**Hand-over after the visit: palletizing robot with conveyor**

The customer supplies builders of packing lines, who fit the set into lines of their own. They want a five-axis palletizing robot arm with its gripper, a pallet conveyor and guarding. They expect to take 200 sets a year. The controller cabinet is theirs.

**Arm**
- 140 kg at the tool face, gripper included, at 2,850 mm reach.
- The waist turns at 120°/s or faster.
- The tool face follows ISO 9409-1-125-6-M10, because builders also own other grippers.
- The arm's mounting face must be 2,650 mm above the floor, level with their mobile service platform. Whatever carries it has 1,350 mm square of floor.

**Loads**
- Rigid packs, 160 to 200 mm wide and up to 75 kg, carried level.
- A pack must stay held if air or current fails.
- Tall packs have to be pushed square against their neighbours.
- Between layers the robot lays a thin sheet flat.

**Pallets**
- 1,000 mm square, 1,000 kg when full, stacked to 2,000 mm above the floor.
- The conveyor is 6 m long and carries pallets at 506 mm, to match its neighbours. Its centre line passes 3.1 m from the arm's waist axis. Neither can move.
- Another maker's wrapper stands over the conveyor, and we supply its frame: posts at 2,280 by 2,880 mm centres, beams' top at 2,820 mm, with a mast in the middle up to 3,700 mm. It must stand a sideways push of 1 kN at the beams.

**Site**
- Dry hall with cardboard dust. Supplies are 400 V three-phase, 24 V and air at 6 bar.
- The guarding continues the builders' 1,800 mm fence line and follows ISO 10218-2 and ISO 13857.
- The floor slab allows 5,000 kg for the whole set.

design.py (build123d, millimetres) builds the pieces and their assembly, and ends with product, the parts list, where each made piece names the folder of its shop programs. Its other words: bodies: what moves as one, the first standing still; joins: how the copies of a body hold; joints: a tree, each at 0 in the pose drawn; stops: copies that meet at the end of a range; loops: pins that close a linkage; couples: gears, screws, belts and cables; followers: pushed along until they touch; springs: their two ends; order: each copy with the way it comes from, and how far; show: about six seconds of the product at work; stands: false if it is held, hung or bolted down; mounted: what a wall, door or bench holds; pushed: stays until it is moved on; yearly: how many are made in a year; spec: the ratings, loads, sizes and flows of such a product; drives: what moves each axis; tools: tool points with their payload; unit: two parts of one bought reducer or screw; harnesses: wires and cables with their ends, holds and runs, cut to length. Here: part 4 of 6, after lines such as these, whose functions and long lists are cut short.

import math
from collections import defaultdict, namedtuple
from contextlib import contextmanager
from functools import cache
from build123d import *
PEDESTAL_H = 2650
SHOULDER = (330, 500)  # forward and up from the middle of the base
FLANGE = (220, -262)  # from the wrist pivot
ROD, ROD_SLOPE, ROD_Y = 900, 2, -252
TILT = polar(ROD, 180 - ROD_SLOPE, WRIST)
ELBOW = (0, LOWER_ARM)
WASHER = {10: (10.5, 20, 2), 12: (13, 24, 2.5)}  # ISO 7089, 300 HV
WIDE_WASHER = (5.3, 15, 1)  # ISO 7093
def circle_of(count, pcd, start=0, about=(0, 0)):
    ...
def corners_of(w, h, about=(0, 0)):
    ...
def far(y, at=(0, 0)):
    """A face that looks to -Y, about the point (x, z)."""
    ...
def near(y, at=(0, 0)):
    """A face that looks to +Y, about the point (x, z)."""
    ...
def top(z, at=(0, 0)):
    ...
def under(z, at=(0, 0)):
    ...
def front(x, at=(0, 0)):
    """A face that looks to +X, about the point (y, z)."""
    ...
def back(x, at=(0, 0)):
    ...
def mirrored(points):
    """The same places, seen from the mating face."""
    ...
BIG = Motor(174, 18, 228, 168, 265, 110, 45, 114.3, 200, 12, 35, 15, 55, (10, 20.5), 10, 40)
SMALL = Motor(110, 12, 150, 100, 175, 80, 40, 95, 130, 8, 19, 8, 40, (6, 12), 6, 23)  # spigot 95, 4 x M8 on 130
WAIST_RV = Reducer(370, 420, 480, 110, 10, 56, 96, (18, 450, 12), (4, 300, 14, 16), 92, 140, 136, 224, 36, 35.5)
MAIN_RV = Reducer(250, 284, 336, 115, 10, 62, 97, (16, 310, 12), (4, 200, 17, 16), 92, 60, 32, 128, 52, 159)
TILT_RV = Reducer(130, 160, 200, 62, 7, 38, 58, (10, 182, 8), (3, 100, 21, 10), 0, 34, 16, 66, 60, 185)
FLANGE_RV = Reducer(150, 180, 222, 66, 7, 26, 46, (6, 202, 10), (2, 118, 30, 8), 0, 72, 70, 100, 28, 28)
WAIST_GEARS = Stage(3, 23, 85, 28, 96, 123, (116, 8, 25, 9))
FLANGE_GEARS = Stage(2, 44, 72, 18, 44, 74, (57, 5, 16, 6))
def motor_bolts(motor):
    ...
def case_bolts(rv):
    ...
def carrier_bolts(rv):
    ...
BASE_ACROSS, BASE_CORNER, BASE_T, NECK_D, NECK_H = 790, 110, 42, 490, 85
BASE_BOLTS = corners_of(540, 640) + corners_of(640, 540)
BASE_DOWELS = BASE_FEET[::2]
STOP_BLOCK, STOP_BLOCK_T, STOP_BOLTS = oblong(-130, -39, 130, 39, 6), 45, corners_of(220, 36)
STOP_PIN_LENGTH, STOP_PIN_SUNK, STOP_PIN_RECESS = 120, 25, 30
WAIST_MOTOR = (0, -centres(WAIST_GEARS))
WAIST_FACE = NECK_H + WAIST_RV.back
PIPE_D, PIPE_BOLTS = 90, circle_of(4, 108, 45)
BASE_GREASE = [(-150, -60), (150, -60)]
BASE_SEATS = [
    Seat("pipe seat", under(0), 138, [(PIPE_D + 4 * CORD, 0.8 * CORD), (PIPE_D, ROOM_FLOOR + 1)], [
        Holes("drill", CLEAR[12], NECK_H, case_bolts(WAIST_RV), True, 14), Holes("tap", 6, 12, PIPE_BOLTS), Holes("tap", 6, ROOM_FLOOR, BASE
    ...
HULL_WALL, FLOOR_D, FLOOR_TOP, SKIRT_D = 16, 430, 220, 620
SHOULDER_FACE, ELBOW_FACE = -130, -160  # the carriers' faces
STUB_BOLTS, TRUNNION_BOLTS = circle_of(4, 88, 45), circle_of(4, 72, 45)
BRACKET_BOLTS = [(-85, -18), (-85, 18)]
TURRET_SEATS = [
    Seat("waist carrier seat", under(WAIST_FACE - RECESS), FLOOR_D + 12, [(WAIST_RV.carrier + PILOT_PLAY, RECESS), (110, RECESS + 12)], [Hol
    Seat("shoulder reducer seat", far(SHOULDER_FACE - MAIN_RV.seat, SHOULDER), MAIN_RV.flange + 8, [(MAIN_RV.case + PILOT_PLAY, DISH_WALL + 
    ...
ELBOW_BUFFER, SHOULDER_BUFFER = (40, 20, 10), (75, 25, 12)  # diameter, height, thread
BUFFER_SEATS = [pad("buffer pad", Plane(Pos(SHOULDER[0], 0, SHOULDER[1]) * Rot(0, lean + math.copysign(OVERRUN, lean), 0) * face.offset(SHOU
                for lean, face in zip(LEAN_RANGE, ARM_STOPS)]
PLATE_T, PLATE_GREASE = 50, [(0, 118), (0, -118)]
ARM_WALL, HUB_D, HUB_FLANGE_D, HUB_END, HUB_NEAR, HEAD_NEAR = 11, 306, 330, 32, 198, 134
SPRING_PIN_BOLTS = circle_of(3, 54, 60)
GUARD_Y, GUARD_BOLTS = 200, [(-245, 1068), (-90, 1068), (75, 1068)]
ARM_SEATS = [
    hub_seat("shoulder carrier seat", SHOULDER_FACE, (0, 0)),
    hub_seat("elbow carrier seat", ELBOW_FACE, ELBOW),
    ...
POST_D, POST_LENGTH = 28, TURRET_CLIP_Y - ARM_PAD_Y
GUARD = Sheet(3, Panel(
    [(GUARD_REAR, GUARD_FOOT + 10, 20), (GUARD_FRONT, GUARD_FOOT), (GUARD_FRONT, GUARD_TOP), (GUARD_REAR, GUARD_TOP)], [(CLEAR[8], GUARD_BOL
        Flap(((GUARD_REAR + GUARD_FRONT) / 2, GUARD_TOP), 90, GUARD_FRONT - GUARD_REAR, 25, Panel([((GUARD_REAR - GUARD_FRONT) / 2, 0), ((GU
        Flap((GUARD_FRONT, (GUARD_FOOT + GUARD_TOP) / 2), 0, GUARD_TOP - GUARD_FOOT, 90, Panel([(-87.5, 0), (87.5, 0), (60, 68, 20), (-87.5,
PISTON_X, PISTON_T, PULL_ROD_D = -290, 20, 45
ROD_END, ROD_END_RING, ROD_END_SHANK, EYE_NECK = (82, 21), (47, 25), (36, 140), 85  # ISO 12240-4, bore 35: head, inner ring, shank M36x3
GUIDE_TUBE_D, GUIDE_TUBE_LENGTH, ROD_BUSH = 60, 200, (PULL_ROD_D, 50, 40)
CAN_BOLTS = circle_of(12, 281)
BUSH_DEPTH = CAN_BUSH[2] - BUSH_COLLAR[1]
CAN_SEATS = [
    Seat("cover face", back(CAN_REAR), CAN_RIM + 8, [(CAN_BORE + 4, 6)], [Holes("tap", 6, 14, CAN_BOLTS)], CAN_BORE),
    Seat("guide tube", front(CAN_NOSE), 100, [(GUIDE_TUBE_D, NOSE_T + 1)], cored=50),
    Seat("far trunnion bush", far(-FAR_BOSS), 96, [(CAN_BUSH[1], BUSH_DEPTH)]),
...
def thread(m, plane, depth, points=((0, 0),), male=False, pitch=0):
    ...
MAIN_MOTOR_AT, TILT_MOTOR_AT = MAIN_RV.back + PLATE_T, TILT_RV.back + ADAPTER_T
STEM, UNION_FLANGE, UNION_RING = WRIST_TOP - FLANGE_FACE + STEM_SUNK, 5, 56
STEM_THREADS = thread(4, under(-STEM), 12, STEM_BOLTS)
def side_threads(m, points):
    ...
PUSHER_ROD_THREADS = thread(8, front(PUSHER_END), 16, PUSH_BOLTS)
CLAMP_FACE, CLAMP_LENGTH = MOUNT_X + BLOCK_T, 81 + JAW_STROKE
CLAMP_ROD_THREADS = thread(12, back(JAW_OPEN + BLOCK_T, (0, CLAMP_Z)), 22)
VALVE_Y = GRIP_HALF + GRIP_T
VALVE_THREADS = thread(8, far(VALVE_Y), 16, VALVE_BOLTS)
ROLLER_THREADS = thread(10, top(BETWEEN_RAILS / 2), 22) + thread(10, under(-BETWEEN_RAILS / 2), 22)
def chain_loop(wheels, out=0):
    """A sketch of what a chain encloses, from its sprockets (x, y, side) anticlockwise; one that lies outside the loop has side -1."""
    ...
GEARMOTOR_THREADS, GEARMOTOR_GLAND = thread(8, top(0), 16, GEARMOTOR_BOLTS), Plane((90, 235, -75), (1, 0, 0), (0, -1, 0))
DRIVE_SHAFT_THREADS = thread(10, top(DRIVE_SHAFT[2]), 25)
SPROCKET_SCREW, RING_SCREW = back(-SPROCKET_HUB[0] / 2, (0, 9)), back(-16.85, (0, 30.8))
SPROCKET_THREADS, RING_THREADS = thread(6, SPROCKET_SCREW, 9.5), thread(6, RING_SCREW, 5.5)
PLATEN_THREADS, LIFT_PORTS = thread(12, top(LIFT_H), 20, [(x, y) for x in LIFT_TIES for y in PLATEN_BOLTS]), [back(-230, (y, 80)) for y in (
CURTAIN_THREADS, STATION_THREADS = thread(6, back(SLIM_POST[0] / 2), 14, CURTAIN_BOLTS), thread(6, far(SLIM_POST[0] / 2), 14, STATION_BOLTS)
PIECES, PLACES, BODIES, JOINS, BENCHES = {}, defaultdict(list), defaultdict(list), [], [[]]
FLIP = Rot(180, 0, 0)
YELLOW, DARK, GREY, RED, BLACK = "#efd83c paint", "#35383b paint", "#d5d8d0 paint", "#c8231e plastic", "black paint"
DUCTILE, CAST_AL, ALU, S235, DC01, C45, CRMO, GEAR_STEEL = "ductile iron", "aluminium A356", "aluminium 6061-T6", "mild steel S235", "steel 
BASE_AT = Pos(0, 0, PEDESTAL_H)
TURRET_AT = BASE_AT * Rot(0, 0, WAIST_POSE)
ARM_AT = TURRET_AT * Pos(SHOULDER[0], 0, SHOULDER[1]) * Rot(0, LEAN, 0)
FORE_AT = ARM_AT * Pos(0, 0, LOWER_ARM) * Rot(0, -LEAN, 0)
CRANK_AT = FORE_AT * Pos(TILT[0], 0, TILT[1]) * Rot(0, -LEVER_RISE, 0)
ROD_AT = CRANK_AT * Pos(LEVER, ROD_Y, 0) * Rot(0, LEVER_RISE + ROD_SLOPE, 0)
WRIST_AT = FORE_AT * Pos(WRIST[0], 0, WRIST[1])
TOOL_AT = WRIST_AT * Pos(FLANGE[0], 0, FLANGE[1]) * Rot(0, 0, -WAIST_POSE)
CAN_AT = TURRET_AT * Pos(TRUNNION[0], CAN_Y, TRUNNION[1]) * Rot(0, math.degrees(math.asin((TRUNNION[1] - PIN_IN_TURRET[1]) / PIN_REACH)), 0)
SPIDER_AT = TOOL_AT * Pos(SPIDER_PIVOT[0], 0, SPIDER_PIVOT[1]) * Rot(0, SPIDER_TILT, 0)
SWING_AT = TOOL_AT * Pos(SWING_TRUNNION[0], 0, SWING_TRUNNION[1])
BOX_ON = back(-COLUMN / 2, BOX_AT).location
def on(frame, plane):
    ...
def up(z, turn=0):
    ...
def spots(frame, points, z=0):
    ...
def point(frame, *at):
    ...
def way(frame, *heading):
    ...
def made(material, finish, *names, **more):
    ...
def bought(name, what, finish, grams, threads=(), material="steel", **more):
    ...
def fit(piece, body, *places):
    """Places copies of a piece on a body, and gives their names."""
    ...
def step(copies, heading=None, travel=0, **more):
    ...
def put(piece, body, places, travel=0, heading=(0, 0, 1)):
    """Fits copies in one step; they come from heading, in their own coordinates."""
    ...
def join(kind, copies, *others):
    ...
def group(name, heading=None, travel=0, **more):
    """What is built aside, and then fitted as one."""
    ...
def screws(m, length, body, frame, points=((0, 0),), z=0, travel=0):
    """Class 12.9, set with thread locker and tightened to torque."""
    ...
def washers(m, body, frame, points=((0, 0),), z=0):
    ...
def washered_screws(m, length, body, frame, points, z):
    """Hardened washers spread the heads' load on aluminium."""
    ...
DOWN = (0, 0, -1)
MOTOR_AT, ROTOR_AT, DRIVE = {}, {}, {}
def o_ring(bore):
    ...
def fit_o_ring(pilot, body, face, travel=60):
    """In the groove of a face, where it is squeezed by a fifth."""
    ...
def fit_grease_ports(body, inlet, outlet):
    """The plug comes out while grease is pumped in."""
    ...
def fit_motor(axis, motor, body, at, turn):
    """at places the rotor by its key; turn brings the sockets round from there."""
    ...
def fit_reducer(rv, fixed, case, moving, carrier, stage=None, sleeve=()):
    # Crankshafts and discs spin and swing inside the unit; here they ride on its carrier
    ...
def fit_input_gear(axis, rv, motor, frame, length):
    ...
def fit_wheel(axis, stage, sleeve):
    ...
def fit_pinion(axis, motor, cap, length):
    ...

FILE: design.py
def fit_main_drive(axis, fixed, case, carrier, turn):
    """Reducer, motor plate and motor of the shoulder or the elbow, from the far side."""
    with group(f"{axis} reducer", way(case), 200):
        fit_reducer(MAIN_RV, fixed, case, "lower arm", carrier)
    screws(16, 110, "lower arm", carrier, carrier_bolts(MAIN_RV), MAIN_RV.head_seat)
    put("Motor plate", fixed, case * up(MAIN_RV.back), 120)
    washered_screws(12, 120, fixed, case, case_bolts(MAIN_RV), MAIN_MOTOR_AT)
    fit_grease_ports(fixed, *spots(case, PLATE_GREASE, MAIN_MOTOR_AT))
    with group(f"{axis} motor", way(case), 200):
        fit_motor(axis, BIG, fixed, case * up(MAIN_MOTOR_AT) * FLIP, turn)
        fit_input_gear(axis, MAIN_RV, BIG, case, 100)
    screws(12, 35, fixed, case, motor_bolts(BIG), MAIN_MOTOR_AT + BIG.flange)


def fit_ball_bearing(name, what, grams, outer, inner, at, travel):
    return step([*fit(bought(f"{name} outer ring", what, "steel", grams / 2), outer, at), *fit(bought(f"{name} inner ring", what, "steel", grams / 2), inner, at)], way(at), travel)


def fit_buffer(name, size, grams, body, at):
    d, height, m = size
    put(bought(name, f"rubber buffer {d} x {height} M{m}", "black rubber", grams, thread(m, top(0), 2 * m, male=True), "rubber NR"), body, at, 40)


def standoff(name, length):
    return bought(name, f"hexagon standoff M6 x {length}, male and female", "zinc steel", 0.95 * length, thread(6, top(0), 10, male=True) + thread(6, top(length), 14))


CLIPS = {}


def fit_clip(name, d, body, at, turn, *onward):
    piece, at = bought(f"Clip {d}", f"rubber-lined P-clip {d} x 20", "black rubber", d), at * Rot(0, 0, turn)
    CLIPS[name] = {"by": step(fit(piece, body, at), path=[way(at, *move) for move in ((0, 0, 15), *onward)])[0], "at": point(at, 0, *clip_reach(d)), "along": way(at, 1, 0, 0)}
    screws(8, 12, body, at, z=CLIP_TAB)


made("cast iron", DARK, "Base")
made(DUCTILE, YELLOW, "Turret", "Lower arm", "Balancer can", "Crank")
made(CAST_AL, YELLOW, "Forearm", "Wrist", "Wrist lever")  # the foundry delivers them heat treated to T6
made(ALU, YELLOW, "Motor plate", "Tilt adapter", "Can cover", "Cable post")
made(ALU, DARK, "Eye cap", "Spider", "Spider ear")
made(ALU, "aluminium", "Gripper plate", "Pilot ring", "Gripper frame", "Fixed jaw", "Clamp mount", "Moving jaw", "Push plate", *WEB_BOLTS)
made(GEAR_STEEL, "steel", "Waist pinion", "Waist wheel", "Flange pinion", "Flange wheel")
made(C45, "blackened steel", "Large shaft cap", "Small shaft cap", "Cable pipe", "Piston", "Eye spacer", "Axle cap", "Cone spacer", "Clevis pin", "Guide tube", "Stop block", "Stop dog", "Stop pin")
made(C45, YELLOW, "Tool flange")
made(CRMO, "blackened steel", "Shoulder stub", "Near trunnion", "Far trunnion", "Balancer pin", "Rod pin", "Wrist axle")
made("hardened shaft steel", "chrome", "Pull rod", "Guide rod", "Spider shaft")
made("spring steel", "blackened steel", *SPRINGS)
made(DC01, YELLOW, "Elbow guard", "Hatch cover")
made(DC01, DARK, "Junction box", "Box lid")
made(DC01, "#d9622b paint", "Warning strip")
made(S235, YELLOW, "Clip bracket", "Rod tube", "Rod eye")
made(S235, GREY, "Pedestal foot", "Pedestal top", "Pedestal rib", "Clip bar")
made(S235, GREY, "Front shell", "Rear shell", inside=DARK)
made("phosphor bronze", "phosphor bronze", "Spider bush")
made("rubber NBR", "black rubber", "Jaw pad")
made("rubber EPDM", "black rubber", "Lid gasket")
made("FR4", "green paint", "Encoder board")
NIPPLE = bought("Grease nipple", "grease nipple DIN 71412 A M6", "zinc steel", 3, thread(6, top(0), 5.5, male=True))
PIECES["Drain plug"] = {"bought": "ISO4026 M6x10", "finish": "zinc steel"}  # set with thread sealant
PIECES.update({f"Dowel {size}": {"bought": f"ISO2338 {size}"} for size in ("10x20", "16x50")})

# ---------------------------------------------------------------- pedestal and junction box
put("Pedestal foot", "ground", Location())
SHELL_AT = Plane((0, -COLUMN / 2, 0), (-1, 0, 0), (0, 1, 0)).location
for shell_name, turn in (("Front shell", 0), ("Rear shell", 180)):
    join("weld", put(shell_name, "ground", Rot(0, 0, turn) * SHELL_AT, 100, DOWN), "Pedestal foot-1", "Pedestal top-1")
    if not turn:
        BAR_AT = front(-BAR_LENGTH / 2, (-clip_reach(TRUNK_D)[1] - 5, BAR_Z)).location
        join("weld", put("Clip bar", "ground", BAR_AT, 60, (1, 0, 0)) + ["Rear shell-1"], "Front shell-1")
for turn in range(0, 360, 90):
    ribs = [on(Rot(0, 0, turn), far(y + RIB_T / 2, (COLUMN / 2, FOOT_T))) for y in (-RIB_OFFSET, RIB_OFFSET)]
    for rib, at in zip(put("Pedestal rib", "ground", ribs, 50, (1, 0, 0)), ribs):
        join("weld", [rib], "Pedestal foot-1", "Front shell-1" if at.position.Y < 0 else "Rear shell-1")
put("Pedestal top", "ground", up(PEDESTAL_H - TOP_T), 50)
join("press", put("Dowel 16x50", "ground", spots(BASE_AT, BASE_DOWELS, -25), 30), "Pedestal top-1")
fit_clip("bar", TRUNK_D, "ground", on(BAR_AT, BAR_SEAT), 0)
for seat in STRIP_SEATS:
    put("Warning strip", "ground", on(SHELL_AT, seat), 20)
    screws(6, 12, "ground", on(SHELL_AT, seat), STRIP_BOLTS, WARNING_STRIP.thickness)
with group("junction box", way(BOX_ON), 100):
    put("Junction box", "ground", BOX_ON)
    BOARD_ON = BOX_ON * Pos(*BOARD_AT, 10)
    join("press", put(bought("Board post", "self-clinching standoff M3 x 10", "zinc steel", 1, thread(3, top(10), 10)), "ground", spots(BOARD_ON, BOARD_POSTS, -10), 15, DOWN), "Junction box-1")
    SOCKET_AT = {name: BOX_ON * Pos(x, -BOX[1] / 2 - 4, z) * Rot(-90, 0, 0) for name, (x, z, _) in SOCKETS.items()}
    for name, (_, _, d) in SOCKETS.items():
        what = {"signal": "circular socket M23, 17 contacts", "air": "bulkhead push-in coupling 8 mm"}.get(name, f"circular power socket M{23 if d < 40 else 40}, 6 contacts, 630 V, coded for the {name}")
        put(bought(f"{name.capitalize()} socket", what, "zinc steel", 3 * d, thread(d, top(9), 9, male=True, pitch=1.5)), "ground", SOCKET_AT[name], 30, DOWN)
        put(bought(f"Lock nut M{d}", f"lock nut M{d}x1.5", "zinc steel", d / 2, thread(d, top(5), 5, pitch=1.5)), "ground", SOCKET_AT[name] * up(2), 25)
put(standoff("Box post", BOX[2] + 2), "ground", spots(BOX_ON, BOX_POSTS, 2), 160)
EARTH_SCREW = screws(6, 12, "ground", BOX_ON, [EARTH_AT], JUNCTION_BOX.thickness)[0]  # on bare metal; it earths box and pedestal
put("Encoder board", "ground", BOARD_ON, 160)
screws(3, 8, "ground", BOARD_ON, BOARD_POSTS, 1.6)
GLAND_ON = BOX_ON * up(JUNCTION_BOX.thickness)
GLANDS = put(bought("Gland plate", "split cable gland plate 130 x 130 with gasket and an insert for each cable, IP54", "black plastic", 240, material="PA6-GF30 V0"), "ground", GLAND_ON, 160)
screws(6, 25, "ground", GLAND_ON, GLAND_BOLTS, GLAND[2])
CLIPS["box"] = {"by": GLANDS[0], "at": point(GLAND_ON, *GLAND_AT, GLAND[2] / 2), "along": way(GLAND_ON)}

# ---------------------------------------------------------------- waist
WAIST_CASE, WAIST_CARRIER = on(BASE_AT, under(WAIST_FACE)), on(TURRET_AT, under(WAIST_FACE))
WAIST_SLEEVE = WAIST_CASE * Rot(0, 0, 90 + 180 / WAIST_GEARS.wheel)
STOP_PIN_AT, DOG_AT = on(TURRET_AT, TURRET_SEATS[-1]) * up(STOP_PIN_LENGTH - STOP_PIN_SUNK), on(BASE_AT, BASE_SEATS[-1])

with group("waist", way(BASE_AT), 320):
    put("Turret", "turret", TURRET_AT)
    put("Stop pin", "turret", STOP_PIN_AT * FLIP, 40, DOWN)
    screws(16, 110, "turret", STOP_PIN_AT, z=-STOP_PIN_RECESS)
    join("press", put(bought("Pipe seal", "shaft seal 90x110x12 NBR", "black rubber", 40, material="rubber NBR"), "turret", WAIST_CARRIER * up(-12), 40), "Turret-1")
    with group("waist reducer", way(WAIST_CASE), 50):
        fit_reducer(WAIST_RV, "ground", WAIST_CASE, "turret", WAIST_CARRIER, WAIST_GEARS, ("waist input", WAIST_SLEEVE))
    screws(16, 110, "turret", WAIST_CARRIER, carrier_bolts(WAIST_RV), WAIST_RV.head_seat)
    fit_wheel("waist", WAIST_GEARS, WAIST_SLEEVE)
    with group("base", way(BASE_AT * FLIP), 100):
        put("Base", "ground", BASE_AT)
        put("Stop dog", "stop dog", DOG_AT, 60)
        put("Stop block", "ground", DOG_AT * up(STOP_BLOCK_T) * FLIP, 110, DOWN)
        screws(16, 70, "ground", DOG_AT, STOP_BOLTS, STOP_BLOCK_T)
    screws(12, 90, "ground", BASE_AT * FLIP, case_bolts(WAIST_RV), -14)
    fit_o_ring(PIPE_D, "ground", BASE_AT * FLIP)
    put("Cable pipe", "ground", BASE_AT * up(-8), 220, DOWN)
    screws(6, 16, "ground", BASE_AT * FLIP, PIPE_BOLTS, 8)
    fit_grease_ports("ground", *spots(BASE_AT * FLIP, BASE_GREASE))
    with group("waist motor", way(BASE_AT * FLIP), 100):
        fit_motor("waist", BIG, "ground", BASE_AT * Pos(*WAIST_MOTOR) * Rot(0, 0, 90), -90)
        fit_pinion("waist", BIG, "Large shaft cap", 25)
    screws(12, 35, "ground", MOTOR_AT["waist"] * FLIP, motor_bolts(BIG), BIG.flange)
    put("Clip bracket", "turret", TURRET_AT * up(FLOOR_TOP), 60)
    screws(8, 20, "turret", TURRET_AT, BRACKET_BOLTS, FLOOR_TOP + CLIP_BRACKET.thickness)
    fit_clip("floor", TRUNK_D, "turret", on(TURRET_AT * up(FLOOR_TOP), BRACKET_SEAT), -90)
screws(20, 70, "ground", BASE_AT, BASE_BOLTS, BASE_T - 2)
for seat in BUFFER_SEATS:
    fit_buffer("Shoulder buffer", SHOULDER_BUFFER, 290, "turret", on(TURRET_AT, seat))

# ---------------------------------------------------------------- balancer, lower arm and shoulder
with group("lower arm", way(TURRET_AT), 500):
    put("Lower arm", "lower arm", ARM_AT)
    STUB_RINGS = fit_ball_bearing("Stub bearing", "ball bearing 6210-2RS C4 50x90x20", 460, "lower arm", "turret", on(ARM_AT, near(HUB_NEAR - 22)), 40)
    fit_buffer("Buffer", ELBOW_BUFFER, 60, "lower arm", on(ARM_AT, ARM_SEATS[-1]))
    with group("balancer", way(CAN_AT, -1, 0, 0), 120):
        put("Balancer can", "can", CAN_AT)
        GUIDE_AT = on(CAN_AT, CAN_SEATS[1]) * up(5) * FLIP
        with group("rod guide", way(CAN_AT, 1, 0, 0), GUIDE_TUBE_LENGTH + 10):
            join("press", put("Guide tube", "can", GUIDE_AT), "Balancer can-1")
            for mouth in (GUIDE_AT, GUIDE_AT * up(GUIDE_TUBE_LENGTH) * FLIP):
                join("press", put(bought("Rod bush", "wrapped bush 45x50x40 PTFE-lined", "phosphor bronze", 115), "can", mouth, 50, DOWN), "Guide tube-1")
        for seat in CAN_SEATS[2:]:
            join("press", put(bought("Trunnion bush", "flanged wrapped bush 40x44x26 PTFE-lined", "phosphor bronze", 65), "can", on(CAN_AT, seat) * up(-BUSH_DEPTH), 30), "Balancer can-1")
        for name, coil in SPRINGS.items():
            put(name, "can", on(CAN_AT, back(coil.front)), 820)
        with group("piston", way(CAN_AT, -1, 0, 0), 790):  # a hollow jack on the can's nose draws the rod in until the cover is on
            put("Pull rod", "piston", on(CAN_AT, front(PISTON_X)))
            put("Piston", "piston", on(CAN_AT, front(PISTON_X - PISTON_T)), 20, DOWN)
            screws(20, 50, "piston", on(CAN_AT, back(PISTON_X - PISTON_T)))
        put("Can cover", "can", on(CAN_AT, CAN_SEATS[0]) * up(-4), 40)
        screws(6, 20, "can", on(CAN_AT, CAN_SEATS[0]), CAN_BOLTS, 8)
        EYE_UNIT = "rod end ISO 12240-4, 35 mm, male M36x3, PTFE-lined"
        step([*fit(bought("Rod end", EYE_UNIT, "zinc steel", 1250, thread(ROD_END_SHANK[0], back(-ROD_END_SHANK[1]), 82, male=True)), "piston", CAN_AT * Pos(PIN_REACH, 0, 0)),
              *fit(bought("Rod end ring", EYE_UNIT, "steel", 150), "lower arm", CAN_AT * Pos(PIN_REACH, 0, 0))], way(CAN_AT, 1, 0, 0), 70)
    put("Balancer pin", "lower arm", on(ARM_AT, ARM_SEATS[2]) * up(6) * FLIP, 100, DOWN)
    screws(6, 16, "lower arm", on(ARM_AT, ARM_SEATS[2]), SPRING_PIN_BOLTS, 6)
fit_main_drive("shoulder", "turret", on(TURRET_AT, far(SHOULDER_FACE, SHOULDER)), on(ARM_AT, far(SHOULDER_FACE)), 90)
put("Shoulder stub", "turret", on(TURRET_AT, TURRET_SEATS[3]) * up(14) * FLIP, 90, DOWN)
screws(10, 25, "turret", on(TURRET_AT, TURRET_SEATS[3]), STUB_BOLTS, 6)
join("press", STUB_RINGS[:1], "Lower arm-1")
# With the arm on its brake, a jacking screw in the cover brings the can's bushes in line; the plug then takes its place.
for name, seat in (("Far trunnion", TURRET_SEATS[2]), ("Near trunnion", TURRET_SEATS[4])):
    put(name, "turret", on(TURRET_AT, seat) * up(12) * FLIP, 160, DOWN)
    screws(8, 20, "turret", on(TURRET_AT, seat), TRUNNION_BOLTS, 5)
put(bought("Can plug", "screw plug M20 with collar", "zinc steel", 45, thread(20, top(0), 14, male=True)), "can", on(on(CAN_AT, CAN_SEATS[0]) * up(-4), CAN_COVER_SEATS[1]), 30)

# ---------------------------------------------------------------- forearm, elbow and tilt drive
put("Forearm", "forearm", FORE_AT, 450, (0, -1, 0))
fit_main_drive("elbow", "forearm", on(FORE_AT, far(ELBOW_FACE)), on(ARM_AT, far(ELBOW_FACE, ELBOW)), 180)
TILT_CASE, TILT_CARRIER = on(FORE_AT, near(TILT_FACE, TILT)), on(CRANK_AT, near(TILT_FACE))
with group("tilt motor", way(TILT_CASE * FLIP), 260):
    fit_motor("tilt", SMALL, "forearm", TILT_CASE * up(TILT_MOTOR_AT) * FLIP, 90)
    fit_input_gear("tilt", TILT_RV, SMALL, TILT_CASE, 55)
    put("Tilt adapter", "forearm", TILT_CASE * up(TILT_RV.back), 100, DOWN)
    screws(8, 25, "forearm", TILT_CASE, motor_bolts(SMALL), TILT_MOTOR_AT + SMALL.flange)
    put("Drain plug", "forearm", on(TILT_CASE * up(TILT_RV.back), ADAPTER_SEATS[2]), 20)
with group("tilt reducer", way(TILT_CASE * FLIP), 90):
    fit_reducer(TILT_RV, "forearm", TILT_CASE, "crank", TILT_CARRIER)
screws(8, 55, "forearm", TILT_CASE * FLIP, case_bolts(TILT_RV), -TILT_RV.seat)
put("Crank", "crank", CRANK_AT, 30, (0, -1, 0))
screws(10, 35, "crank", TILT_CARRIER * FLIP, carrier_bolts(TILT_RV), 22)
put(NIPPLE, "crank", on(CRANK_AT, CRANK_SEATS[2]), 20)

# ---------------------------------------------------------------- wrist and flange
FLANGE_CASE, FLANGE_CARRIER, UNION_AT = on(WRIST_AT, top(FLANGE_FACE, FLANGE_AXIS)), TOOL_AT * up(FLANGE_T), on(WRIST_AT, top(WRIST_TOP, FLANGE_AXIS))
FLANGE_SLEEVE = FLANGE_CASE * Rot(0, 0, 180 / FLANGE_GEARS.wheel - 90)
with group("wrist", way(WRIST_AT, 1, 0, 0), 220):
    put("Wrist", "wrist", WRIST_AT)
    put("Cone spacer", "forearm", on(WRIST_AT, near(CONE_BACKS[0] + 20)), 120)
    for seat in WRIST_SEATS[-3:-1]:
        TAPER_BEARING, floor = "taper roller bearing 30210 50x90x21.75", on(WRIST_AT, seat) * up(-BEARING_DEPTH)
        step([*join("press", fit(bought("Wrist bearing cup", TAPER_BEARING, "steel", 190), "wrist", floor), "Wrist-1"), *fit(bought("Wrist bearing cone", TAPER_BEARING, "steel", 350), "forearm", floor)], way(floor), 50)
        join("press", put(bought("Wrist seal", "shaft seal 60x90x8 NBR", "black rubber", 28, material="rubber NBR"), "wrist", on(WRIST_AT, seat) * FLIP, 20, DOWN), "Wrist-1")
    with group("flange reducer", way(FLANGE_CASE * FLIP), 80):
        fit_reducer(FLANGE_RV, "wrist", FLANGE_CASE, "flange", FLANGE_CARRIER, FLANGE_GEARS, ("flange input", FLANGE_SLEEVE))
        fit_wheel("flange", FLANGE_GEARS, FLANGE_SLEEVE)
    screws(10, 50, "wrist", FLANGE_CASE * FLIP, case_bolts(FLANGE_RV), -FLANGE_RV.seat)
    with group("flange motor", way(WRIST_AT), 80):
        fit_motor("flange", SMALL, "wrist", on(WRIST_AT, under(WRIST_TOP, FLANGE_MOTOR)) * Rot(0, 0, -90), 90)
        fit_pinion("flange", SMALL, "Small shaft cap", 16)
    screws(8, 25, "wrist", MOTOR_AT["flange"] * FLIP, motor_bolts(SMALL), SMALL.flange)
    with group("union", way(UNION_AT), 130):
        UNION = "sealed rotary union for air, 10 bar, with slip ring 4 x 2 A"
        step([*fit(bought("Union body", UNION, DARK, 700, material="aluminium"), "wrist", UNION_AT), *fit(bought("Union stem", UNION, "steel", 1400, STEM_THREADS), "flange", FLANGE_CARRIER * up(STEM - STEM_SUNK))])
        fit_o_ring(UNION_RING, "wrist", UNION_AT * FLIP, 130)
        put(o_ring(STEM_D - 3.5), "flange", FLANGE_CARRIER * up(-STEM_SUNK / 2), 20, DOWN)
    screws(5, 12, "wrist", UNION_AT, UNION_BOLTS, UNION_FLANGE)
    fit_grease_ports("wrist", *spots(UNION_AT, WRIST_GREASE))
    put("Tool flange", "flange", TOOL_AT, 20, DOWN)
    screws(8, 25, "flange", TOOL_AT * FLIP, carrier_bolts(FLANGE_RV), -9)
    screws(4, 12, "flange", TOOL_AT * FLIP, STEM_BOLTS, -8)
    join("press", put("Dowel 10x20", "flange", spots(TOOL_AT * FLIP, TOOL_DOWEL, -10), 20), "Tool flange-1")
    LEVER_FOOT = on(WRIST_AT, far(WRIST_FAR, (FLANGE[0], LEVER_LINE)))
    for name, dowel_at in zip(("Dowel 16x50", bought("Diamond pin", "hardened locating pin 16x50 with diamond head", "steel", 65)), spots(LEVER_FOOT, LEVER_DOWELS, -25)):
        join("press", put(name, "wrist", dowel_at, 30), "Wrist-1")
    put("Wrist lever", "wrist", WRIST_AT, 40, (0, -1, 0))
    washered_screws(12, 55, "wrist", LEVER_FOOT, LEVER_BOLTS, WRIST_FAR - LEVER_OUT - LEVER_SUNK)
put("Wrist axle", "forearm", on(FORE_AT, FORE_SEATS[3]) * up(12) * FLIP, AXLE_LENGTH, DOWN)
screws(8, 20, "forearm", on(FORE_AT, FORE_SEATS[3]), AXLE_BOLTS, 5)
put("Axle cap", "forearm", on(FORE_AT, FORE_SEATS[2]) * up(2) * FLIP, 60, DOWN)
screws(16, 50, "forearm", on(FORE_AT, FORE_SEATS[2]), z=2)

# ---------------------------------------------------------------- levelling rod
EYE_AT = {"crank": on(ROD_AT, near(-EYE_T / 2)), "wrist": on(ROD_AT * Pos(ROD, 0, 0) * Rot(0, 0, 180), near(-EYE_T / 2))}
with group("rod", way(ROD_AT), 150):
    put("Rod tube", "rod", on(ROD_AT, front(EYE_TAIL)))
    for body, eye in EYE_AT.items():
        eyes = join("weld", put("Rod eye", "rod", eye, 20, (-1, 0, 0)), "Rod tube-1")
        join("press", fit_ball_bearing("Eye bearing", "double-row ball bearing 3206-2RS 30x62x23.8", 290, "rod", body, eye * up(EYE_LIP), 50)[:1], *eyes)
        put("Eye spacer", body, eye * up(-EYE_GAP), 20, DOWN)
for body, eye in EYE_AT.items():
    put("Rod pin", body, eye * up(EYE_LIP + EYE_BEARING[2] + 4) * FLIP, 60, DOWN)
    screws(12, 65 if body == "wrist" else 50, body, eye, z=EYE_LIP + EYE_BEARING[2] - 9)
    put("Eye cap", "rod", eye * up(EYE_T + 4) * FLIP, 20, DOWN)
    screws(5, 12, "rod", eye, EYE_BOLTS, EYE_T + 4)

# ---------------------------------------------------------------- clips of the harness
fit_clip("hull", BRANCH_D, "turret", on(TURRET_AT, TURRET_SEATS[6]), 10)
fit_clip("turret", ARM_D, "turret", on(TURRET_AT, TURRET_SEATS[5]), -110)
PIECES["Stud"] = {"bought": "ROD M12x35"}
put("Stud", "lower arm", on(ARM_AT, ARM_SEATS[-3]) * up(17.5), 30)
put("Cable post", "lower arm", on(ARM_AT, ARM_SEATS[-3]), 30)
fit_clip("post", ARM_D, "lower arm", on(ARM_AT, ARM_SEATS[-3]) * up(POST_LENGTH), 90)
fit_clip("arm", ARM_D, "lower arm", on(ARM_AT, ARM_SEATS[-2]), -90)
fit_clip("head", ARM_D, "lower arm", on(ARM_AT, ARM_SEATS[3]), 90)
fit_clip("fore", ARM_D, "forearm", on(FORE_AT, FORE_SEATS[5]), 0)
fit_clip("drum", BRANCH_D, "forearm", on(FORE_AT, FORE_SEATS[6]), 35)
fit_clip("inner", FORE_D, "forearm", on(FORE_AT, top(INNER_CLIP_Z, INNER_CLIP)), 0, (0, -40, 0), (0, 0, 200))
fit_clip("wrist", BRANCH_D, "wrist", on(WRIST_AT, WRIST_SEATS[-1]), 215)

# ---------------------------------------------------------------- gripper
put("Pilot ring", "flange", TOOL_AT * up(-6), 20, DOWN)
put("Gripper plate", "flange", TOOL_AT, 30, DOWN)
washered_screws(10, 45, "flange", TOOL_AT * FLIP, TOOL_BOLTS, GRIP_TOP_T)
TOWARD = way(TOOL_AT, 0, -1, 0)


def fit_cylinder(name, what, finish, grams, fixed, moving, at, threads=(), rod_threads=()):
    what += ", two end switches"
    return [*fit(bought(name, what, finish, 0.7 * grams, threads, "aluminium"), fixed, at), *fit(bought(f"{name} rod", what, "chrome", 0.3 * grams, rod_threads), moving, at)]


with group("gripper", way(TOOL_AT * FLIP), 40):
    put("Gripper frame", "flange", on(TOOL_AT, far(VALVE_Y)))
    put(bought("Valve terminal", "valve terminal 24 V: one bistable 5/2 valve, two 5/3 with closed centre, one 3/2, regulator, pressure switch, throttles, eight inputs, IO-Link", DARK, 1300, VALVE_THREADS, "aluminium"), "flange", TOOL_AT, 20, (0, 1, 0))
    screws(8, 25, "flange", on(TOOL_AT, far(GRIP_HALF)), VALVE_BOLTS)
    put(bought("Air tank", "air reservoir 1 l, 16 bar, with non-return inlet and bleed valve", DARK, 1100, side_threads(8, [TANK_AT])), "flange", TOOL_AT, 40, (0, -1, 0))
    DRIVE["pusher"] = step(fit_cylinder("Pusher", "guided air cylinder 40 x 200", "aluminium", 8500, "flange", "pusher", TOOL_AT, side_threads(8, PUSHER_BOLTS), PUSHER_ROD_THREADS), TOWARD, 20)
    put("Push plate", "pusher", on(TOOL_AT, front(PUSHER_END)), 20)
    screws(8, 20, "pusher", on(TOOL_AT, front(PUSHER_END)), PUSH_BOLTS, PUSH_PLATE.thickness - 9)
    for name in WEB_BOLTS:
        put(name, "flange", on(TOOL_AT, front(WEB_X)), 20, (-1, 0, 0))
    with group("clamp", TOWARD, 20):
        MOUNT_AT, MOVING_AT, FIXED_AT = on(TOOL_AT, front(MOUNT_X)), on(TOOL_AT, back(JAW_OPEN + BLOCK_T)), on(TOOL_AT, back(JAW_X + BLOCK_T))
        put("Clamp mount", "flange", MOUNT_AT)
        put("Guide rod", "flange", spots(MOUNT_AT, GUIDES, -GUIDE_LENGTH), 20, DOWN)
        screws(8, 25, "flange", MOUNT_AT, GUIDES, BLOCK_T - 9)
        DRIVE["jaw"] = step(fit_cylinder("Clamp cylinder", "compact air cylinder 125 x 80", "aluminium", 6200, "flange", "jaw", TOOL_AT, (), CLAMP_ROD_THREADS), way(MOUNT_AT), 40)
        screws(10, 180, "flange", MOUNT_AT, CLAMP_BOLTS, BLOCK_T + CLAMP_LENGTH)
        with group("moving jaw", way(MOVING_AT), GUIDE_LENGTH + 10):
            put("Moving jaw", "jaw", MOVING_AT)
            join("press", put(bought("Jaw bush", "wrapped bush 16x18x20 PTFE-lined", "phosphor bronze", 8), "jaw", spots(MOVING_AT, GUIDES), 30), "Moving jaw-1")
        screws(12, 25, "jaw", MOVING_AT, [(0, CLAMP_Z)], BLOCK_T - 13)
        join("glue", put("Jaw pad", "jaw", MOVING_AT * up(BLOCK_T), 20), "Moving jaw-1")
        put("Fixed jaw", "flange", FIXED_AT, 20)
        screws(8, 25, "flange", FIXED_AT, GUIDES, BLOCK_T - 9)
        join("glue", put("Jaw pad", "flange", on(TOOL_AT, front(JAW_X + BLOCK_T)), 20), "Fixed jaw-1")
    with group("spider", TOWARD, 40):
        SPIDER_ON = SPIDER_AT * Pos(SPIDER_AHEAD, 0, -SPIDER_DROP - GRIP_T)
        put("Spider", "spider", SPIDER_ON)
        for side, y in ((near, -EAR_GAP / 2), (far, EAR_GAP / 2 + GRIP_T)):
            ears = join("weld", put("Spider ear", "spider", on(SPIDER_AT, far(y)), 20, (0, 1, 0)), "Spider-1")
            join("press", put("Spider bush", "spider", on(SPIDER_AT, side(0)) * up(-EAR_GAP / 2 - BUSH_LENGTH), 20, DOWN), *ears)
        put("Spider shaft", "flange", on(SPIDER_AT, near(-GRIP_HALF)), 160)
        put(bought("Suction cup", "bellows suction cup 50 mm NBR, M12, with a flow valve that shuts it when uncovered", "black rubber", 40, thread(12, top(GRIP_T), GRIP_T, male=True), "rubber NBR"), "spider", spots(SPIDER_ON, CUPS), 40, DOWN)
        put(bought("Ejector", "vacuum ejector with five ports and vacuum switch", DARK, 300, material="aluminium"), "spider", SPIDER_ON * up(GRIP_T), 20)
        screws(6, 40, "spider", SPIDER_ON, EJECTOR_BOLTS, GRIP_T + 30)
        DRIVE["swing"] = step(fit_cylinder("Swing cylinder", "air cylinder 80 x 143 with trunnions and rod eye", DARK, 6000, "swing cylinder", "swing rod", SWING_AT), way(SWING_AT, 1, 0, 0), 120)
        CLEVIS_AT = on(TOOL_AT, near(-EAR_GAP / 2 - GRIP_T - 4, SPIDER_PIN))
        put("Clevis pin", "spider", CLEVIS_AT, 70, DOWN)
        put("Small shaft cap", "spider", CLEVIS_AT * up(CLEVIS_PIN[-2][1]), 10)
        screws(6, 16, "spider", CLEVIS_AT, z=CLEVIS_PIN[-2][1] + 4)
    put("Gripper frame", "flange", on(TOOL_AT, far(-GRIP_HALF)), 30)
    screws(8, 25, "flange", on(TOOL_AT, far(-VALVE_Y)), FRAME_BOLTS[len(TOP_BOLTS):])
    screws(8, 25, "flange", on(TOOL_AT, near(VALVE_Y)), mirrored(FRAME_BOLTS[len(TOP_BOLTS):]))
    for frame, side, y in (("Gripper frame-1", near, VALVE_Y), ("Gripper frame-2", far, -VALVE_Y)):
        screws(10, 25, "flange", on(TOOL_AT, side(y, SPIDER_PIVOT)))
        join("press", put(bought("Swing bush", "wrapped bush 20x23x12 PTFE-lined", "phosphor bronze", 9), "flange", on(TOOL_AT, side(y, SWING_TRUNNION)) * up(-GRIP_T), 20), frame)
screws(8, 25, "flange", on(TOOL_AT, far(-VALVE_Y)), TOP_BOLTS)
LAST_SCREW = screws(8, 25, "flange", on(TOOL_AT, near(VALVE_Y)), mirrored(TOP_BOLTS))[-1]

# ---------------------------------------------------------------- covers, after the harness
put("Elbow guard", "lower arm", on(ARM_AT, far(GUARD_Y + GUARD.thickness)), 150, DOWN)
screws(8, 16, "lower arm", on(ARM_AT, near(GUARD_Y)), mirrored(GUARD_BOLTS), GUARD.thickness)
with group("hatch", path=[way(FORE_AT, 0, 0, 3), way(FORE_AT, 200, 0, 0)]):
    put("Hatch cover", "forearm", on(FORE_AT, FORE_SEATS[4]))
    join("glue", put(bought("Hatch trim", "rubber edge trim, U section", "black rubber", 6, material="rubber EPDM"), "forearm", on(FORE_AT, FORE_SEATS[4]), 160, (-1, 0, 0)), "Hatch cover-1")
screws(6, 12, "forearm", on(FORE_AT, FORE_SEATS[4]), HATCH_BOLTS, HATCH_COVER.thickness)
with group("lid", way(BOX_ON), 30):
    put("Box lid", "ground", BOX_ON * up(BOX[2] + 4))
    join("glue", put("Lid gasket", "ground", BOX_ON * up(BOX[2] + 4 - LID_GASKET.thickness), 30, DOWN), "Box lid-1")
screws(6, 12, "ground", BOX_ON, BOX_POSTS, BOX[2] + 6)

# ---------------------------------------------------------------- roller conveyor
made(S235, GREY, "Conveyor rail", "Conveyor leg", "Conveyor tie", "Drive plate", "Chain guard", "End guard", "Return trough", "Idler pad", "Lift bearer", "Deck rail", "Lift rail", "Deck tie",
     "Post foot", "Fence post", "Fence stile", "Fence rail", "Gate post", "Gate stile", "Curtain post", "Portal foot", "Portal post", "Portal beam", "Portal girder", "Knee brace", "Mast")
made(DC01, GREY, "Drive guard")
made(C45, "blackened steel", "Cross shaft")
PIECES.update({"Set screw": {"bought": "ISO4026 M6x6", "finish": "blackened steel"}, "Nut M12": {"bought": "ISO4032 M12", "finish": "zinc steel"}})
ANCHORED, RAIL_X, LEG_X, IDLERS, PHOTO_EYES = ["Pedestal foot-1"], BETWEEN_RAILS / 2, (BETWEEN_RAILS + LEG[0]) / 2, [], []


def fit_legs(frame, points):
    return put("Conveyor leg", "ground", spots(frame, points, LEG_Z), 20, DOWN)


def fit_feet(frame, points, turn):
    """Once the frame is welded and painted. Each foot is anchored through its lug, which is turned inward."""
    inserts = put(bought("Tube insert", "threaded tube insert 50x50x3 M16", "black plastic", 95, thread(16, top(30), 35), "PA6-GF30"), "ground", spots(frame, points, LEG_Z), 40, DOWN)
    JOINS.extend([insert, insert.replace("Tube insert", "Conveyor leg"), "press"] for insert in inserts)
    foot = bought("Levelling foot", "levelling foot 80 M16 x 100 with a fixing lug", "zinc steel", 550, thread(16, top(100), 74, male=True))
    ANCHORED.extend(put(foot, "ground", [at * Rot(0, 0, turn) for at in spots(frame, points)], 70, DOWN))

def fit_idler(body, at, take_up=False):
    name, length = ("Take-up", 26) if take_up else ("Idler", 9)
    what, wheel = f"idler sprocket 08B-1, 14 teeth, on a ball bearing and a stud M12 x {length}", f"idler {len(PLACES['Idler stud']) + len(PLACES['Take-up stud']) + 1}"
    _, copy = step([*fit(bought(f"{name} stud", what, "steel", 35 + length, thread(12, top(0), length, male=True)), body, at), *fit(bought(f"{name} sprocket", what, "steel", 200), wheel, at)], way(at), 40)
    if take_up:
        washers(12, body, at * FLIP, z=STRAND_T)
        put("Nut M12", body, at * FLIP * up(STRAND_T + WASHER[12][2]), 20)
    return wheel, copy, body, at


def fit_chain(name, wheels, body, at, drive, sprocket, idlers, outside):
    pitches = 2 * math.ceil(chain_loop(wheels).face().outer_wire().length / 25.4)
    chains = step(fit(bought(name, f"roller chain 08B-1, simplex, {pitches} pitches", "grey steel", 8.8 * pitches), body, at), in_place="wound")
    for wheel, copy, fixed, axle in [*idlers, outside]:
        IDLERS.append((fixed, axle, {"follows": wheel, "drive": drive, "between": [copy, sprocket], "belt": chains[0], "crossed": wheel == outside[0]}))


def fit_set_screw(body, hub, hole):
    put("Set screw", body, on(hub, back(-DRIVE_SHAFT[0] / 2 - 6, (0, hole.origin.Z))), 12)


def fit_sprocket(body, at, travel):
    sprockets = put(bought("Sprocket", "conveyor drive sprocket with short hub, 14 teeth for 1/2 inch chain, keyed bore 25", "steel", 235, SPROCKET_THREADS), body, at, travel)
    fit_set_screw(body, at, SPROCKET_SCREW)
    return sprockets[0]


def wear_strip(name, size):
    return bought(name, "nylon wear strip {} x {} x {}".format(*size), "white plastic", 0.00114 * math.prod(size), material="PA6")


def fit_photo_eye(body, at):
    PHOTO_EYES.append((put(bought("Photo-eye", "diffuse photo-eye 24 V on its bracket", DARK, 130, material="PBT"), body, at, 20)[0], at))
    screws(5, 10, body, at, PHOTO_EYE_BOLTS, 3)


def weld_strands(rail, frame, length, ties, body):
    """The frame of a pair of chains; gives the ties. The guides' plastic strips are slid in afterwards."""
    take_up = strand_wheels(length)[1]
    ties = put("Deck tie", body, [on(frame, far(STRAND_Y, (x, DECK_TIE[1] / 2 - STRAND_DEPTH))) for x in ties])
    guides = [(length, GUIDE_GAP, SPROCKET_D / 2)] + [(LIFT_LENGTH, (take_up[0] - LIFT_LENGTH) / 2 + GUIDE_GAP, -SPROCKET_D / 2)] * (length > LIFT_LENGTH)
    for side in (-1, 1):
        rails = join("weld", put(rail, body, on(frame, far(side * STRAND_Y + STRAND_T * (side > 0))), 20, (0, 0, -side)), *ties)
        for span, x, z in guides:
            guide = bought(f"Chain guide {span - 2 * GUIDE_GAP}", f"chain guide for 08B-1, UHMW-PE in a steel channel 20 x 3 for welding, {span - 2 * GUIDE_GAP} long", DARK, 1.3 * span)
            join("weld", put(guide, body, on(frame, front(x, (side * (STRAND_Y - IDLER_OUT), z - CHAIN_H / 2 - 0.1 - CHAIN_GUIDE[1]))), 30, (-side, 0, 0)), *rails)
    return ties


def fit_strands(frame, length, body, drive):
    wheels, sides = strand_wheels(length), ((-1, near, far), (1, far, near))
    first, take_up, driver, last = (wheel[:2] for wheel in wheels)
    with group(f"{drive} shaft", way(frame, *DOWN), 130):
        shaft = on(frame, near(CROSS_SHAFT[0], driver))
        put("Cross shaft", drive, shaft)
        put(bought("Key", "parallel key 8 x 7 x 40 with round ends, C45", "steel", 17), drive, [on(shaft, front(DRIVE_SHAFT[0] / 2 - KEY[3], (0, z))) for z in KEYS], 10)
        sprockets = [fit_sprocket(drive, on(frame, outward(side * SPROCKET_Y, driver)), 180) for side, _, outward in sides]
    at, what = on(frame, near(STRAND_Y + STRAND_T, driver)), "square flanged ball bearing unit for a shaft of 25, bolts 70 apart"
    step([*fit(bought("Flange unit", what, DARK, 745, material="cast iron"), body, at), *fit(bought("Flange unit ring", what, "steel", 86, RING_THREADS), drive, at)], way(at), 50)
    screws(10, 25, body, at, corners_of(FLANGE_UNIT[1], FLANGE_UNIT[1]), FLANGE_UNIT[2])
    fit_set_screw(drive, at, RING_SCREW)
    at, what = on(frame, near(-STRAND_Y - STRAND_T, driver)), "worm gear motor 400 V 0.75 kW 46 rpm 110 Nm, hollow shaft 25, with flange"
    MOTOR_AT[drive] = at * Rot(0, 0, 90)
    DRIVE[drive] = step([*fit(bought("Chain motor", what, "#aeb3b0 paint", 15500, material="aluminium"), body, MOTOR_AT[drive]), *fit(bought("Chain motor hub", what, "steel", 2800), drive, at)], way(at * FLIP), 140)
    screws(8, 20, body, at * FLIP, corners_of(MOTOR_FLANGE[1], MOTOR_FLANGE[1]), MOTOR_FLANGE[2])
    for (side, inward, _), sprocket in zip(sides, sprockets):
        *idlers, outside = [fit_idler(body, on(frame, inward(side * STRAND_Y, at)), at == take_up) for at in (first, last, take_up)]
        fit_chain(f"{drive.capitalize()} chain", wheels, body, on(frame, far(side * (STRAND_Y - IDLER_OUT))), drive, sprocket, idlers, outside)
    fit_photo_eye(body, on(PLACES["Deck tie"][-1], DECK_TIE_SEAT))


LIFT_ON = CONVEYOR_AT * Pos(0, DECK_Y, BEARER_Z)
with group("conveyor", way(CONVEYOR_AT), 50):
    sides, rows = [], {side: [(side * LEG_X, y) for y in LEGS + BEARER_LEGS] for side in (-1, 1)}
    for side, row in rows.items():
        rails = put("Conveyor rail", "ground", on(CONVEYOR_AT, Plane((side * RAIL_X, CONVEYOR_LENGTH * (side < 0), RAIL_Z), (0, 0, 1), (0, side, 0))), 20, (1, 0, 0))
        sides.append(join("weld", fit_legs(CONVEYOR_AT, row), *rails))
    for k, z in [(k, TIE_Z[0]) for k in range(len(LEGS))] + [(k, TIE_Z[1]) for k in (0, len(LEGS) - 1)]:
        join("weld", put("Conveyor tie", "ground", on(CONVEYOR_AT, front(-RAIL_X, (LEGS[k], z))), 60, (1, 0, 0)), *[legs[k] for legs in sides])
    for k, turn in enumerate((0, 180), len(LEGS)):
        join("weld", put("Lift bearer", "ground", on(LIFT_ON * Rot(0, 0, turn), Plane((RAIL_X, -BEARER_Y, 0), (0, 1, 0), (-1, 0, 0))), 60, (-1, 0, 0)), *[legs[k] for legs in sides])
    DRIVE_FACE, SNUB_FACE = on(CONVEYOR_AT, front(-RAIL_X - LEG[0] - DRIVE_PLATE.thickness)), on(CONVEYOR_AT, front(-RAIL_X, SNUB_AT))
    TROUGH_AT = on(CONVEYOR_AT, Plane((TROUGH_ANGLE[0] - RAIL_X, TROUGH_Y[0], TROUGH_Z), (-1, 0, 0), (0, 1, 0)))
    join("weld", put("Drive plate", "ground", DRIVE_FACE, 20, DOWN), "Conveyor rail-1", "Conveyor leg-1")
    join("weld", put("Idler pad", "ground", SNUB_FACE, 20) + put("Return trough", "ground", TROUGH_AT, 20, (-1, 0, 0)), "Conveyor rail-1")
    for y, heading in ((0, (0, 0, 1)), (CONVEYOR_LENGTH + END_GUARD.thickness, DOWN)):
        join("weld", put("End guard", "ground", on(CONVEYOR_AT, far(y)), 20, heading), "Conveyor rail-1")
    for side, row in rows.items():
        fit_feet(CONVEYOR_AT, row, 45 * side)
join("glue", put(wear_strip("Return strip", RETURN_STRIP), "ground", TROUGH_AT * Pos(TROUGH_ANGLE[0] - RAIL_X - CHAIN_X, TROUGH_ANGLE[2]), 110, (0, 1, 0)), "Return trough-1")
for at, turn in zip(PLACES["Conveyor tie"][-2:], (0, 180)):
    fit_photo_eye("ground", on(at, TIE_SEAT) * Rot(0, 0, turn))
SNUB = fit_idler("ground", on(SNUB_FACE, IDLER_PAD_SEAT))
LIFT = "guided air cylinder 200 x 30 with a lifting table on four pillars, 5/3 valve 24 V, pilot check valves, throttles and two end switches"
DRIVE["lift"] = step([*fit(bought("Lift cylinder", LIFT, "aluminium", 27000, material="aluminium"), "ground", LIFT_ON), *fit(bought("Lift platen", LIFT, "aluminium", 13000, PLATEN_THREADS, "aluminium"), "lift", LIFT_ON)], way(LIFT_ON), 330)
screws(10, 30, "ground", LIFT_ON, LIFT_FEET, LIFT_BASE_T)
with group("lift", way(LIFT_ON), 330):
    weld_strands("Lift rail", LIFT_AT, LIFT_LENGTH, [LIFT_X + x for x in LIFT_TIES], "lift")
    fit_strands(LIFT_AT, LIFT_LENGTH, "lift", "transfer")
screws(12, 40, "lift", LIFT_ON, [(x, y) for x in LIFT_TIES for y in PLATEN_BOLTS], LIFT_H + DECK_TIE[1])
ROLLER, ROLLER_AT = "conveyor roller 63.5 x 1230 with sprocket 08B-1, 14 teeth", [on(CONVEYOR_AT, front(0, (y, ROLLER_Z))) for y in ROLLERS]
for k, roller_at in enumerate(ROLLER_AT, 1):
    step([*fit(bought("Roller shaft", ROLLER, "steel", 2200, ROLLER_THREADS), "ground", roller_at), *fit(bought("Roller", ROLLER, "zinc steel", 6200), f"roller {k}", roller_at)], way(CONVEYOR_AT), 100)
for side in (-1, 1):
    screws(10, 20, "ground", on(CONVEYOR_AT, (front if side > 0 else back)(side * (RAIL_X + RAIL[2]))), [(side * y, ROLLER_Z) for y in ROLLERS])
GEARMOTOR, GEARMOTOR_AT = "worm gear motor 400 V 0.75 kW 46 rpm 110 Nm", DRIVE_FACE * Pos(*DRIVE_AT)
DRIVE["conveyor"] = step([*fit(bought("Gearmotor", GEARMOTOR, "#aeb3b0 paint", 15000, GEARMOTOR_THREADS, "aluminium"), "ground", GEARMOTOR_AT),
                          *fit(bought("Gearmotor shaft", GEARMOTOR, "steel", 3700, DRIVE_SHAFT_THREADS), "conveyor", GEARMOTOR_AT)], way(GEARMOTOR_AT * FLIP), 100)
screws(8, 20, "ground", GEARMOTOR_AT, GEARMOTOR_BOLTS, DRIVE_PLATE.thickness)
DRIVER = fit_sprocket("conveyor", GEARMOTOR_AT * up(DRIVE_SHAFT[1]), 40)
put("Large shaft cap", "conveyor", GEARMOTOR_AT * up(DRIVE_SHAFT[2] + 0.5), 10)
screws(10, 25, "conveyor", GEARMOTOR_AT, z=DRIVE_SHAFT[2] + 4.5)
fit_chain("Chain", ROLLER_CHAIN, "ground", on(CONVEYOR_AT, front(CHAIN_X)), "conveyor", DRIVER, [], SNUB)
GUARD_AT = on(CONVEYOR_AT, near(0, (GUARD_BAR[0] / 2 - RAIL_X - RAIL[1], RAIL_Z + (RAIL[0] + GUARD_BAR[1]) / 2)))
with group("chain guard", way(CONVEYOR_AT), 20):
    put("Chain guard", "ground", GUARD_AT)
    join("glue", put(wear_strip("Guard liner", GUARD_LINER), "ground", on(CONVEYOR_AT, near(0, (CHAIN_X, RAIL_Z + RAIL[0] / 2))), 20, (0, 1, 0)), "Chain guard-1")
GUARD_SPOTS = on(GUARD_AT, GUARD_BAR_SEAT), GUARD_BAR_SEAT.holes[0].points
put(bought("Wide washer", "large washer 5.3x15x1", "zinc steel", 1), "ground", spots(*GUARD_SPOTS), 20)
screws(5, 10, "ground", *GUARD_SPOTS, WIDE_WASHER[2])
put(standoff("Guard post", GUARD_POST), "ground", spots(DRIVE_FACE, DRIVE_POSTS, DRIVE_PLATE.thickness), 20)
DRIVE_GUARD_AT = DRIVE_FACE * up(DRIVE_PLATE.thickness + GUARD_POST)
put("Drive guard", "ground", DRIVE_GUARD_AT, 100)
screws(6, 12, "ground", DRIVE_GUARD_AT, DRIVE_POSTS, DRIVE_GUARD.thickness)

# ---------------------------------------------------------------- pallet deck
with group("deck", way(DECK_AT), 50):
    rows = {side: [(x, side * (STRAND_Y - LEG[1] / 2)) for x in DECK_LEGS] for side in (-1, 1)}
    deck_ties = weld_strands("Deck rail", DECK_AT, DECK_LENGTH, [*DECK_LEGS, HALT_TIE], "ground")
    for row in rows.values():
        JOINS.extend([leg, deck_tie, "weld"] for leg, deck_tie in zip(fit_legs(DECK_AT * up(-DECK_Z), row), deck_ties))
    for side, row in rows.items():
        fit_feet(DECK_AT * up(-DECK_Z), row, 90 + 45 * side)
    fit_strands(DECK_AT, DECK_LENGTH, "ground", "deck")


# ---------------------------------------------------------------- fence, gate, light curtains and portal
def stand(piece, at, foot="Post foot"):
    ANCHORED.extend(put(foot, "ground", at, 20))
    return join("weld", put(piece, "ground", at * up(POST_FOOT.thickness), 20), ANCHORED[-1])


def fit_bay(body, at, uprights):
    rails = [on(at, front(0, (0, z))) for z in (MESH_Z[0] - FENCE_RAIL[1] / 2, MESH_Z[1] + FENCE_RAIL[1] / 2)]
    rails = join("weld", put("Fence rail", body, rails, 80, (1, 0, 0)), *uprights)
    join("weld", put(bought("Mesh", "welded wire mesh 40 x 40 x 4, 1020 x 1500", GREY, 7600), body, on(at, far(0, (BAY / 2, sum(MESH_Z) / 2))), 60), *rails)


def fit_run(x, y, turn, uprights, first="Fence post"):
    at = Pos(x, y) * Rot(0, 0, turn)
    posts, at = stand(first, at), at * Pos(FENCE_POST[0] / 2, 0)
    for name in uprights:
        width = (FENCE_POST if name == "Fence post" else SLIM_POST)[0]
        posts = posts[-1:] + stand(name, at * Pos(BAY + width / 2, 0))
        fit_bay("ground", at, posts)
        at = at * Pos(BAY + width, 0)


# The fence is shut all round but for the conveyor's two openings. The controller's safety-rated zones keep arm and load 250 inside it, and off the portal.
SINGLE, DOUBLE = ["Fence post"], ["Fence stile", "Fence post"]
for y in (FENCE_Y, FENCE_REAR[0]):
    fit_run(FENCE_X[0], y, 0, SINGLE)
for y in (FENCE_Y, FENCE_REAR[1]):
    fit_run(FENCE_POSTS[1], y, 0, 3 * DOUBLE)
fit_run(FENCE_X[0], FENCE_Y + CORNER_GAP, 90, 2 * DOUBLE)
fit_run(FENCE_POSTS[1], FENCE_REAR[1] - CORNER_GAP, -90, DOUBLE)
fit_run(FENCE_X[1], FENCE_Y + CORNER_GAP + ONE_BAY, 90, SINGLE + 2 * DOUBLE, "Gate post")
GATE_AT = Pos(FENCE_X[1], FENCE_Y + CORNER_GAP) * Rot(0, 0, 90)
HINGE_POST, HINGE_AT, LEAF_AT = stand("Fence post", GATE_AT)[0], GATE_AT * Pos(*GATE_PIVOT), GATE_AT * Pos(*GATE_LEAF)
with group("gate", way(GATE_AT, 0, -1, 0), 60):
    stiles = put("Gate stile", "gate", spots(LEAF_AT, [(SLIM_POST[0] / 2, 0), (BAY + 1.5 * SLIM_POST[0], 0)], GATE_Z[0]))
    fit_bay("gate", LEAF_AT * Pos(SLIM_POST[0], 0), stiles)
    for z in HINGES:
        HINGE = "three-part weld-on hinge 20 x 140 with a fixed pin"
        step([*join("weld", fit(bought("Hinge pin", HINGE, GREY, 250), "ground", HINGE_AT * up(z)), HINGE_POST),
              *join("weld", fit(bought("Hinge knuckle", HINGE, GREY, 120), "gate", HINGE_AT * up(z)), stiles[0])], way(GATE_AT, -1, 0, 0), 30)
    HANDLE_AT, LOCK_AT = on(PLACES["Gate stile"][1], HANDLE_SEAT), on(PLACES["Gate post"][0], LOCK_SEAT)
    put(bought("Gate handle", "gate handle with the coded armature of a magnetic guard lock", DARK, 950), "gate", HANDLE_AT, 20)
    screws(5, 16, "gate", HANDLE_AT, HANDLE_BOLTS, 10)
put(bought("Gate lock", "magnetic guard lock 24 V 500 N with two safety outputs, free without current", "#e8c400 paint", 700, material="PBT"), "ground", LOCK_AT, 50, (1, 0, 0))
screws(5, 45, "ground", LOCK_AT, LOCK_BOLTS, SLIM_POST[1])
CURTAIN_AT, CURTAINS = [Pos(x, y) * up(POST_FOOT.thickness, turn) for y in CURTAIN_Y for x, turn in zip(CURTAIN_POSTS, (0, 180))], []
for post_at, name in zip(CURTAIN_AT, 2 * ("sender", "receiver")):
    stand("Curtain post", post_at * up(-POST_FOOT.thickness))
    CURTAINS += put(bought(f"Curtain {name}", f"safety light curtain 24 V 600 mm, {name}", "#e8c400 paint", 1500, CURTAIN_THREADS, "aluminium"), "ground", post_at, 20, (1, 0, 0))
    screws(6, 12, "ground", on(post_at, CURTAIN_SEATS[0]), CURTAIN_BOLTS, SLIM_POST[2] - SLIM_POST[0], 60)
STOP, STATION_AT = "emergency stop station 24 V with two buttons", CURTAIN_AT[1]
step([*fit(bought("Stop station", STOP, "#e8d020 plastic", 450, STATION_THREADS, "PC"), "ground", STATION_AT),
      *fit(bought("Stop button", STOP, RED, 15, material="PC"), "ground", *spots(on(STATION_AT, near(SLIM_POST[0] / 2 + STATION[2], (0, STATION_Z))), circle_of(2, 60)))], way(STATION_AT, 0, 1, 0), 20)
screws(6, 12, "ground", on(STATION_AT, CURTAIN_SEATS[1]), STATION_BOLTS, SLIM_POST[2] - SLIM_POST[0], 60)
PORTAL_TOP, PORTAL_IN = PORTAL_H - PORTAL_TUBE[1] / 2, [(size - PORTAL_TUBE[0]) / 2 for size in PORTAL]
COLUMNS = {(i, j): stand("Portal post", PORTAL_AT * Pos(i * PORTAL[0] / 2, j * PORTAL[1] / 2), "Portal foot")[0] for i in (-1, 1) for j in (-1, 1)}
GIRDERS = {i: join("weld", put("Portal girder", "ground", on(PORTAL_AT, near(-PORTAL_IN[1], (i * PORTAL[0] / 2, PORTAL_TOP))), 130, (0, -1, 0)), COLUMNS[i, -1], COLUMNS[i, 1])[0] for i in (-1, 1)}
BEAMS = {j: join("weld", put("Portal beam", "ground", on(PORTAL_AT, front(-PORTAL_IN[0], (j * PORTAL[1] / 2, PORTAL_TOP))), 130, (0, 1, 0)), *[COLUMNS[i, j] if j else GIRDERS[i] for i in (-1, 1)])[0] for j in (-1, 0, 1)}
for (i, j), column in COLUMNS.items():
    for turn, above in ((90 + 90 * i, BEAMS[j]), (-90 * j, GIRDERS[i])):
        nook = PORTAL_AT * Pos(i * PORTAL[0] / 2, j * PORTAL[1] / 2) * up(PORTAL_H - PORTAL_TUBE[1], turn) * Pos(PORTAL_TUBE[0] / 2, 0, 0)
        join("weld", put("Knee brace", "ground", nook * Rot(0, 45, 0) * Pos(BRACE / 2, 0, 0), 60, (1, 0, 0)), column, above)
join("weld", put("Mast", "ground", PORTAL_AT * up(PORTAL_H), 20), BEAMS[0])


# ================================================================ wiring
# All supplies come from the controller in its cabinet, through the sockets under the junction box:
#   servo amplifiers, 400 V three-phase, fused in the cabinet: 18 A to the waist, shoulder and elbow motors, 5 A to the tilt and flange motors, each by its power cable with PE, rated for 90 degrees C
#   brake outputs, 24 V 1.2 A each: two cores of the same power cables; without current the brakes hold
#   encoder supply, 5 V 0.5 A: signal socket, encoder board, and one screened cable to each encoder; the screens run on through the board to the cabinet; the board's 3.6 V cell keeps the counts
#   I/O supply, 24 V 0.4 A with IO-Link: signal socket, slip ring of the rotary union, valve terminal of the gripper, whose inputs take the end switches and the vacuum switch
#   air, 6 bar: air socket, rotary union, tank, valve terminal, and on to the three cylinders and the ejector; without air or current, tank and valves keep the jaw shut, and pusher and spider stop where they are
#   earth: a core to each motor, and a wire of its own to the screw in the junction box
AXES = ("waist", "shoulder", "elbow", "tilt", "flange")
IO_LINK = (("+24V", "1", "brown"), ("0V", "3", "blue"), ("C/Q", "4", "black"))


def end(copy, by, frame, **more):
    return {"on": copy, "by": by, "at": point(frame), "out": way(frame), "row": way(frame, 1, 0, 0), **more}


def led(frame, *points):
    return [point(frame, *at) for at in points]


def breakout(frame, at, along):
    return {"at": point(frame, *at), "along": way(frame, *along)}


def hose(d):
    return {"kind": f"PU hose {d}x{d - 2}", "d": d}


def io_cable(pins):
    return {"kind": "3x0.25 robot cable", "d": 5, "cores": [[net, str(pin), socket, colour, 0.4] for pin, (net, socket, colour) in zip(pins, IO_LINK)]}


def tie(copy, frame, at, along):
    return {"tie": {"tie": copy, **breakout(frame, at, along)}}


def line(name, start, finish, cable, run, holds=None):
    """A harness of one cable or hose."""
    return {"name": name, "ends": {"a": start, "b": finish}, "holds": holds or {}, "runs": [["a", *run, "b"]], "cables": [{**cable, "from": "a", "to": "b"}]}


def fitting(copy, frame, mouth):
    return end(copy, "fitting", on(frame, mouth))


def onward(frame, mouth):
    """Where a cable goes on along the floor to the cabinet."""
    return {"by": "open", "at": point(on(frame, mouth)), "out": way(on(frame, mouth))}
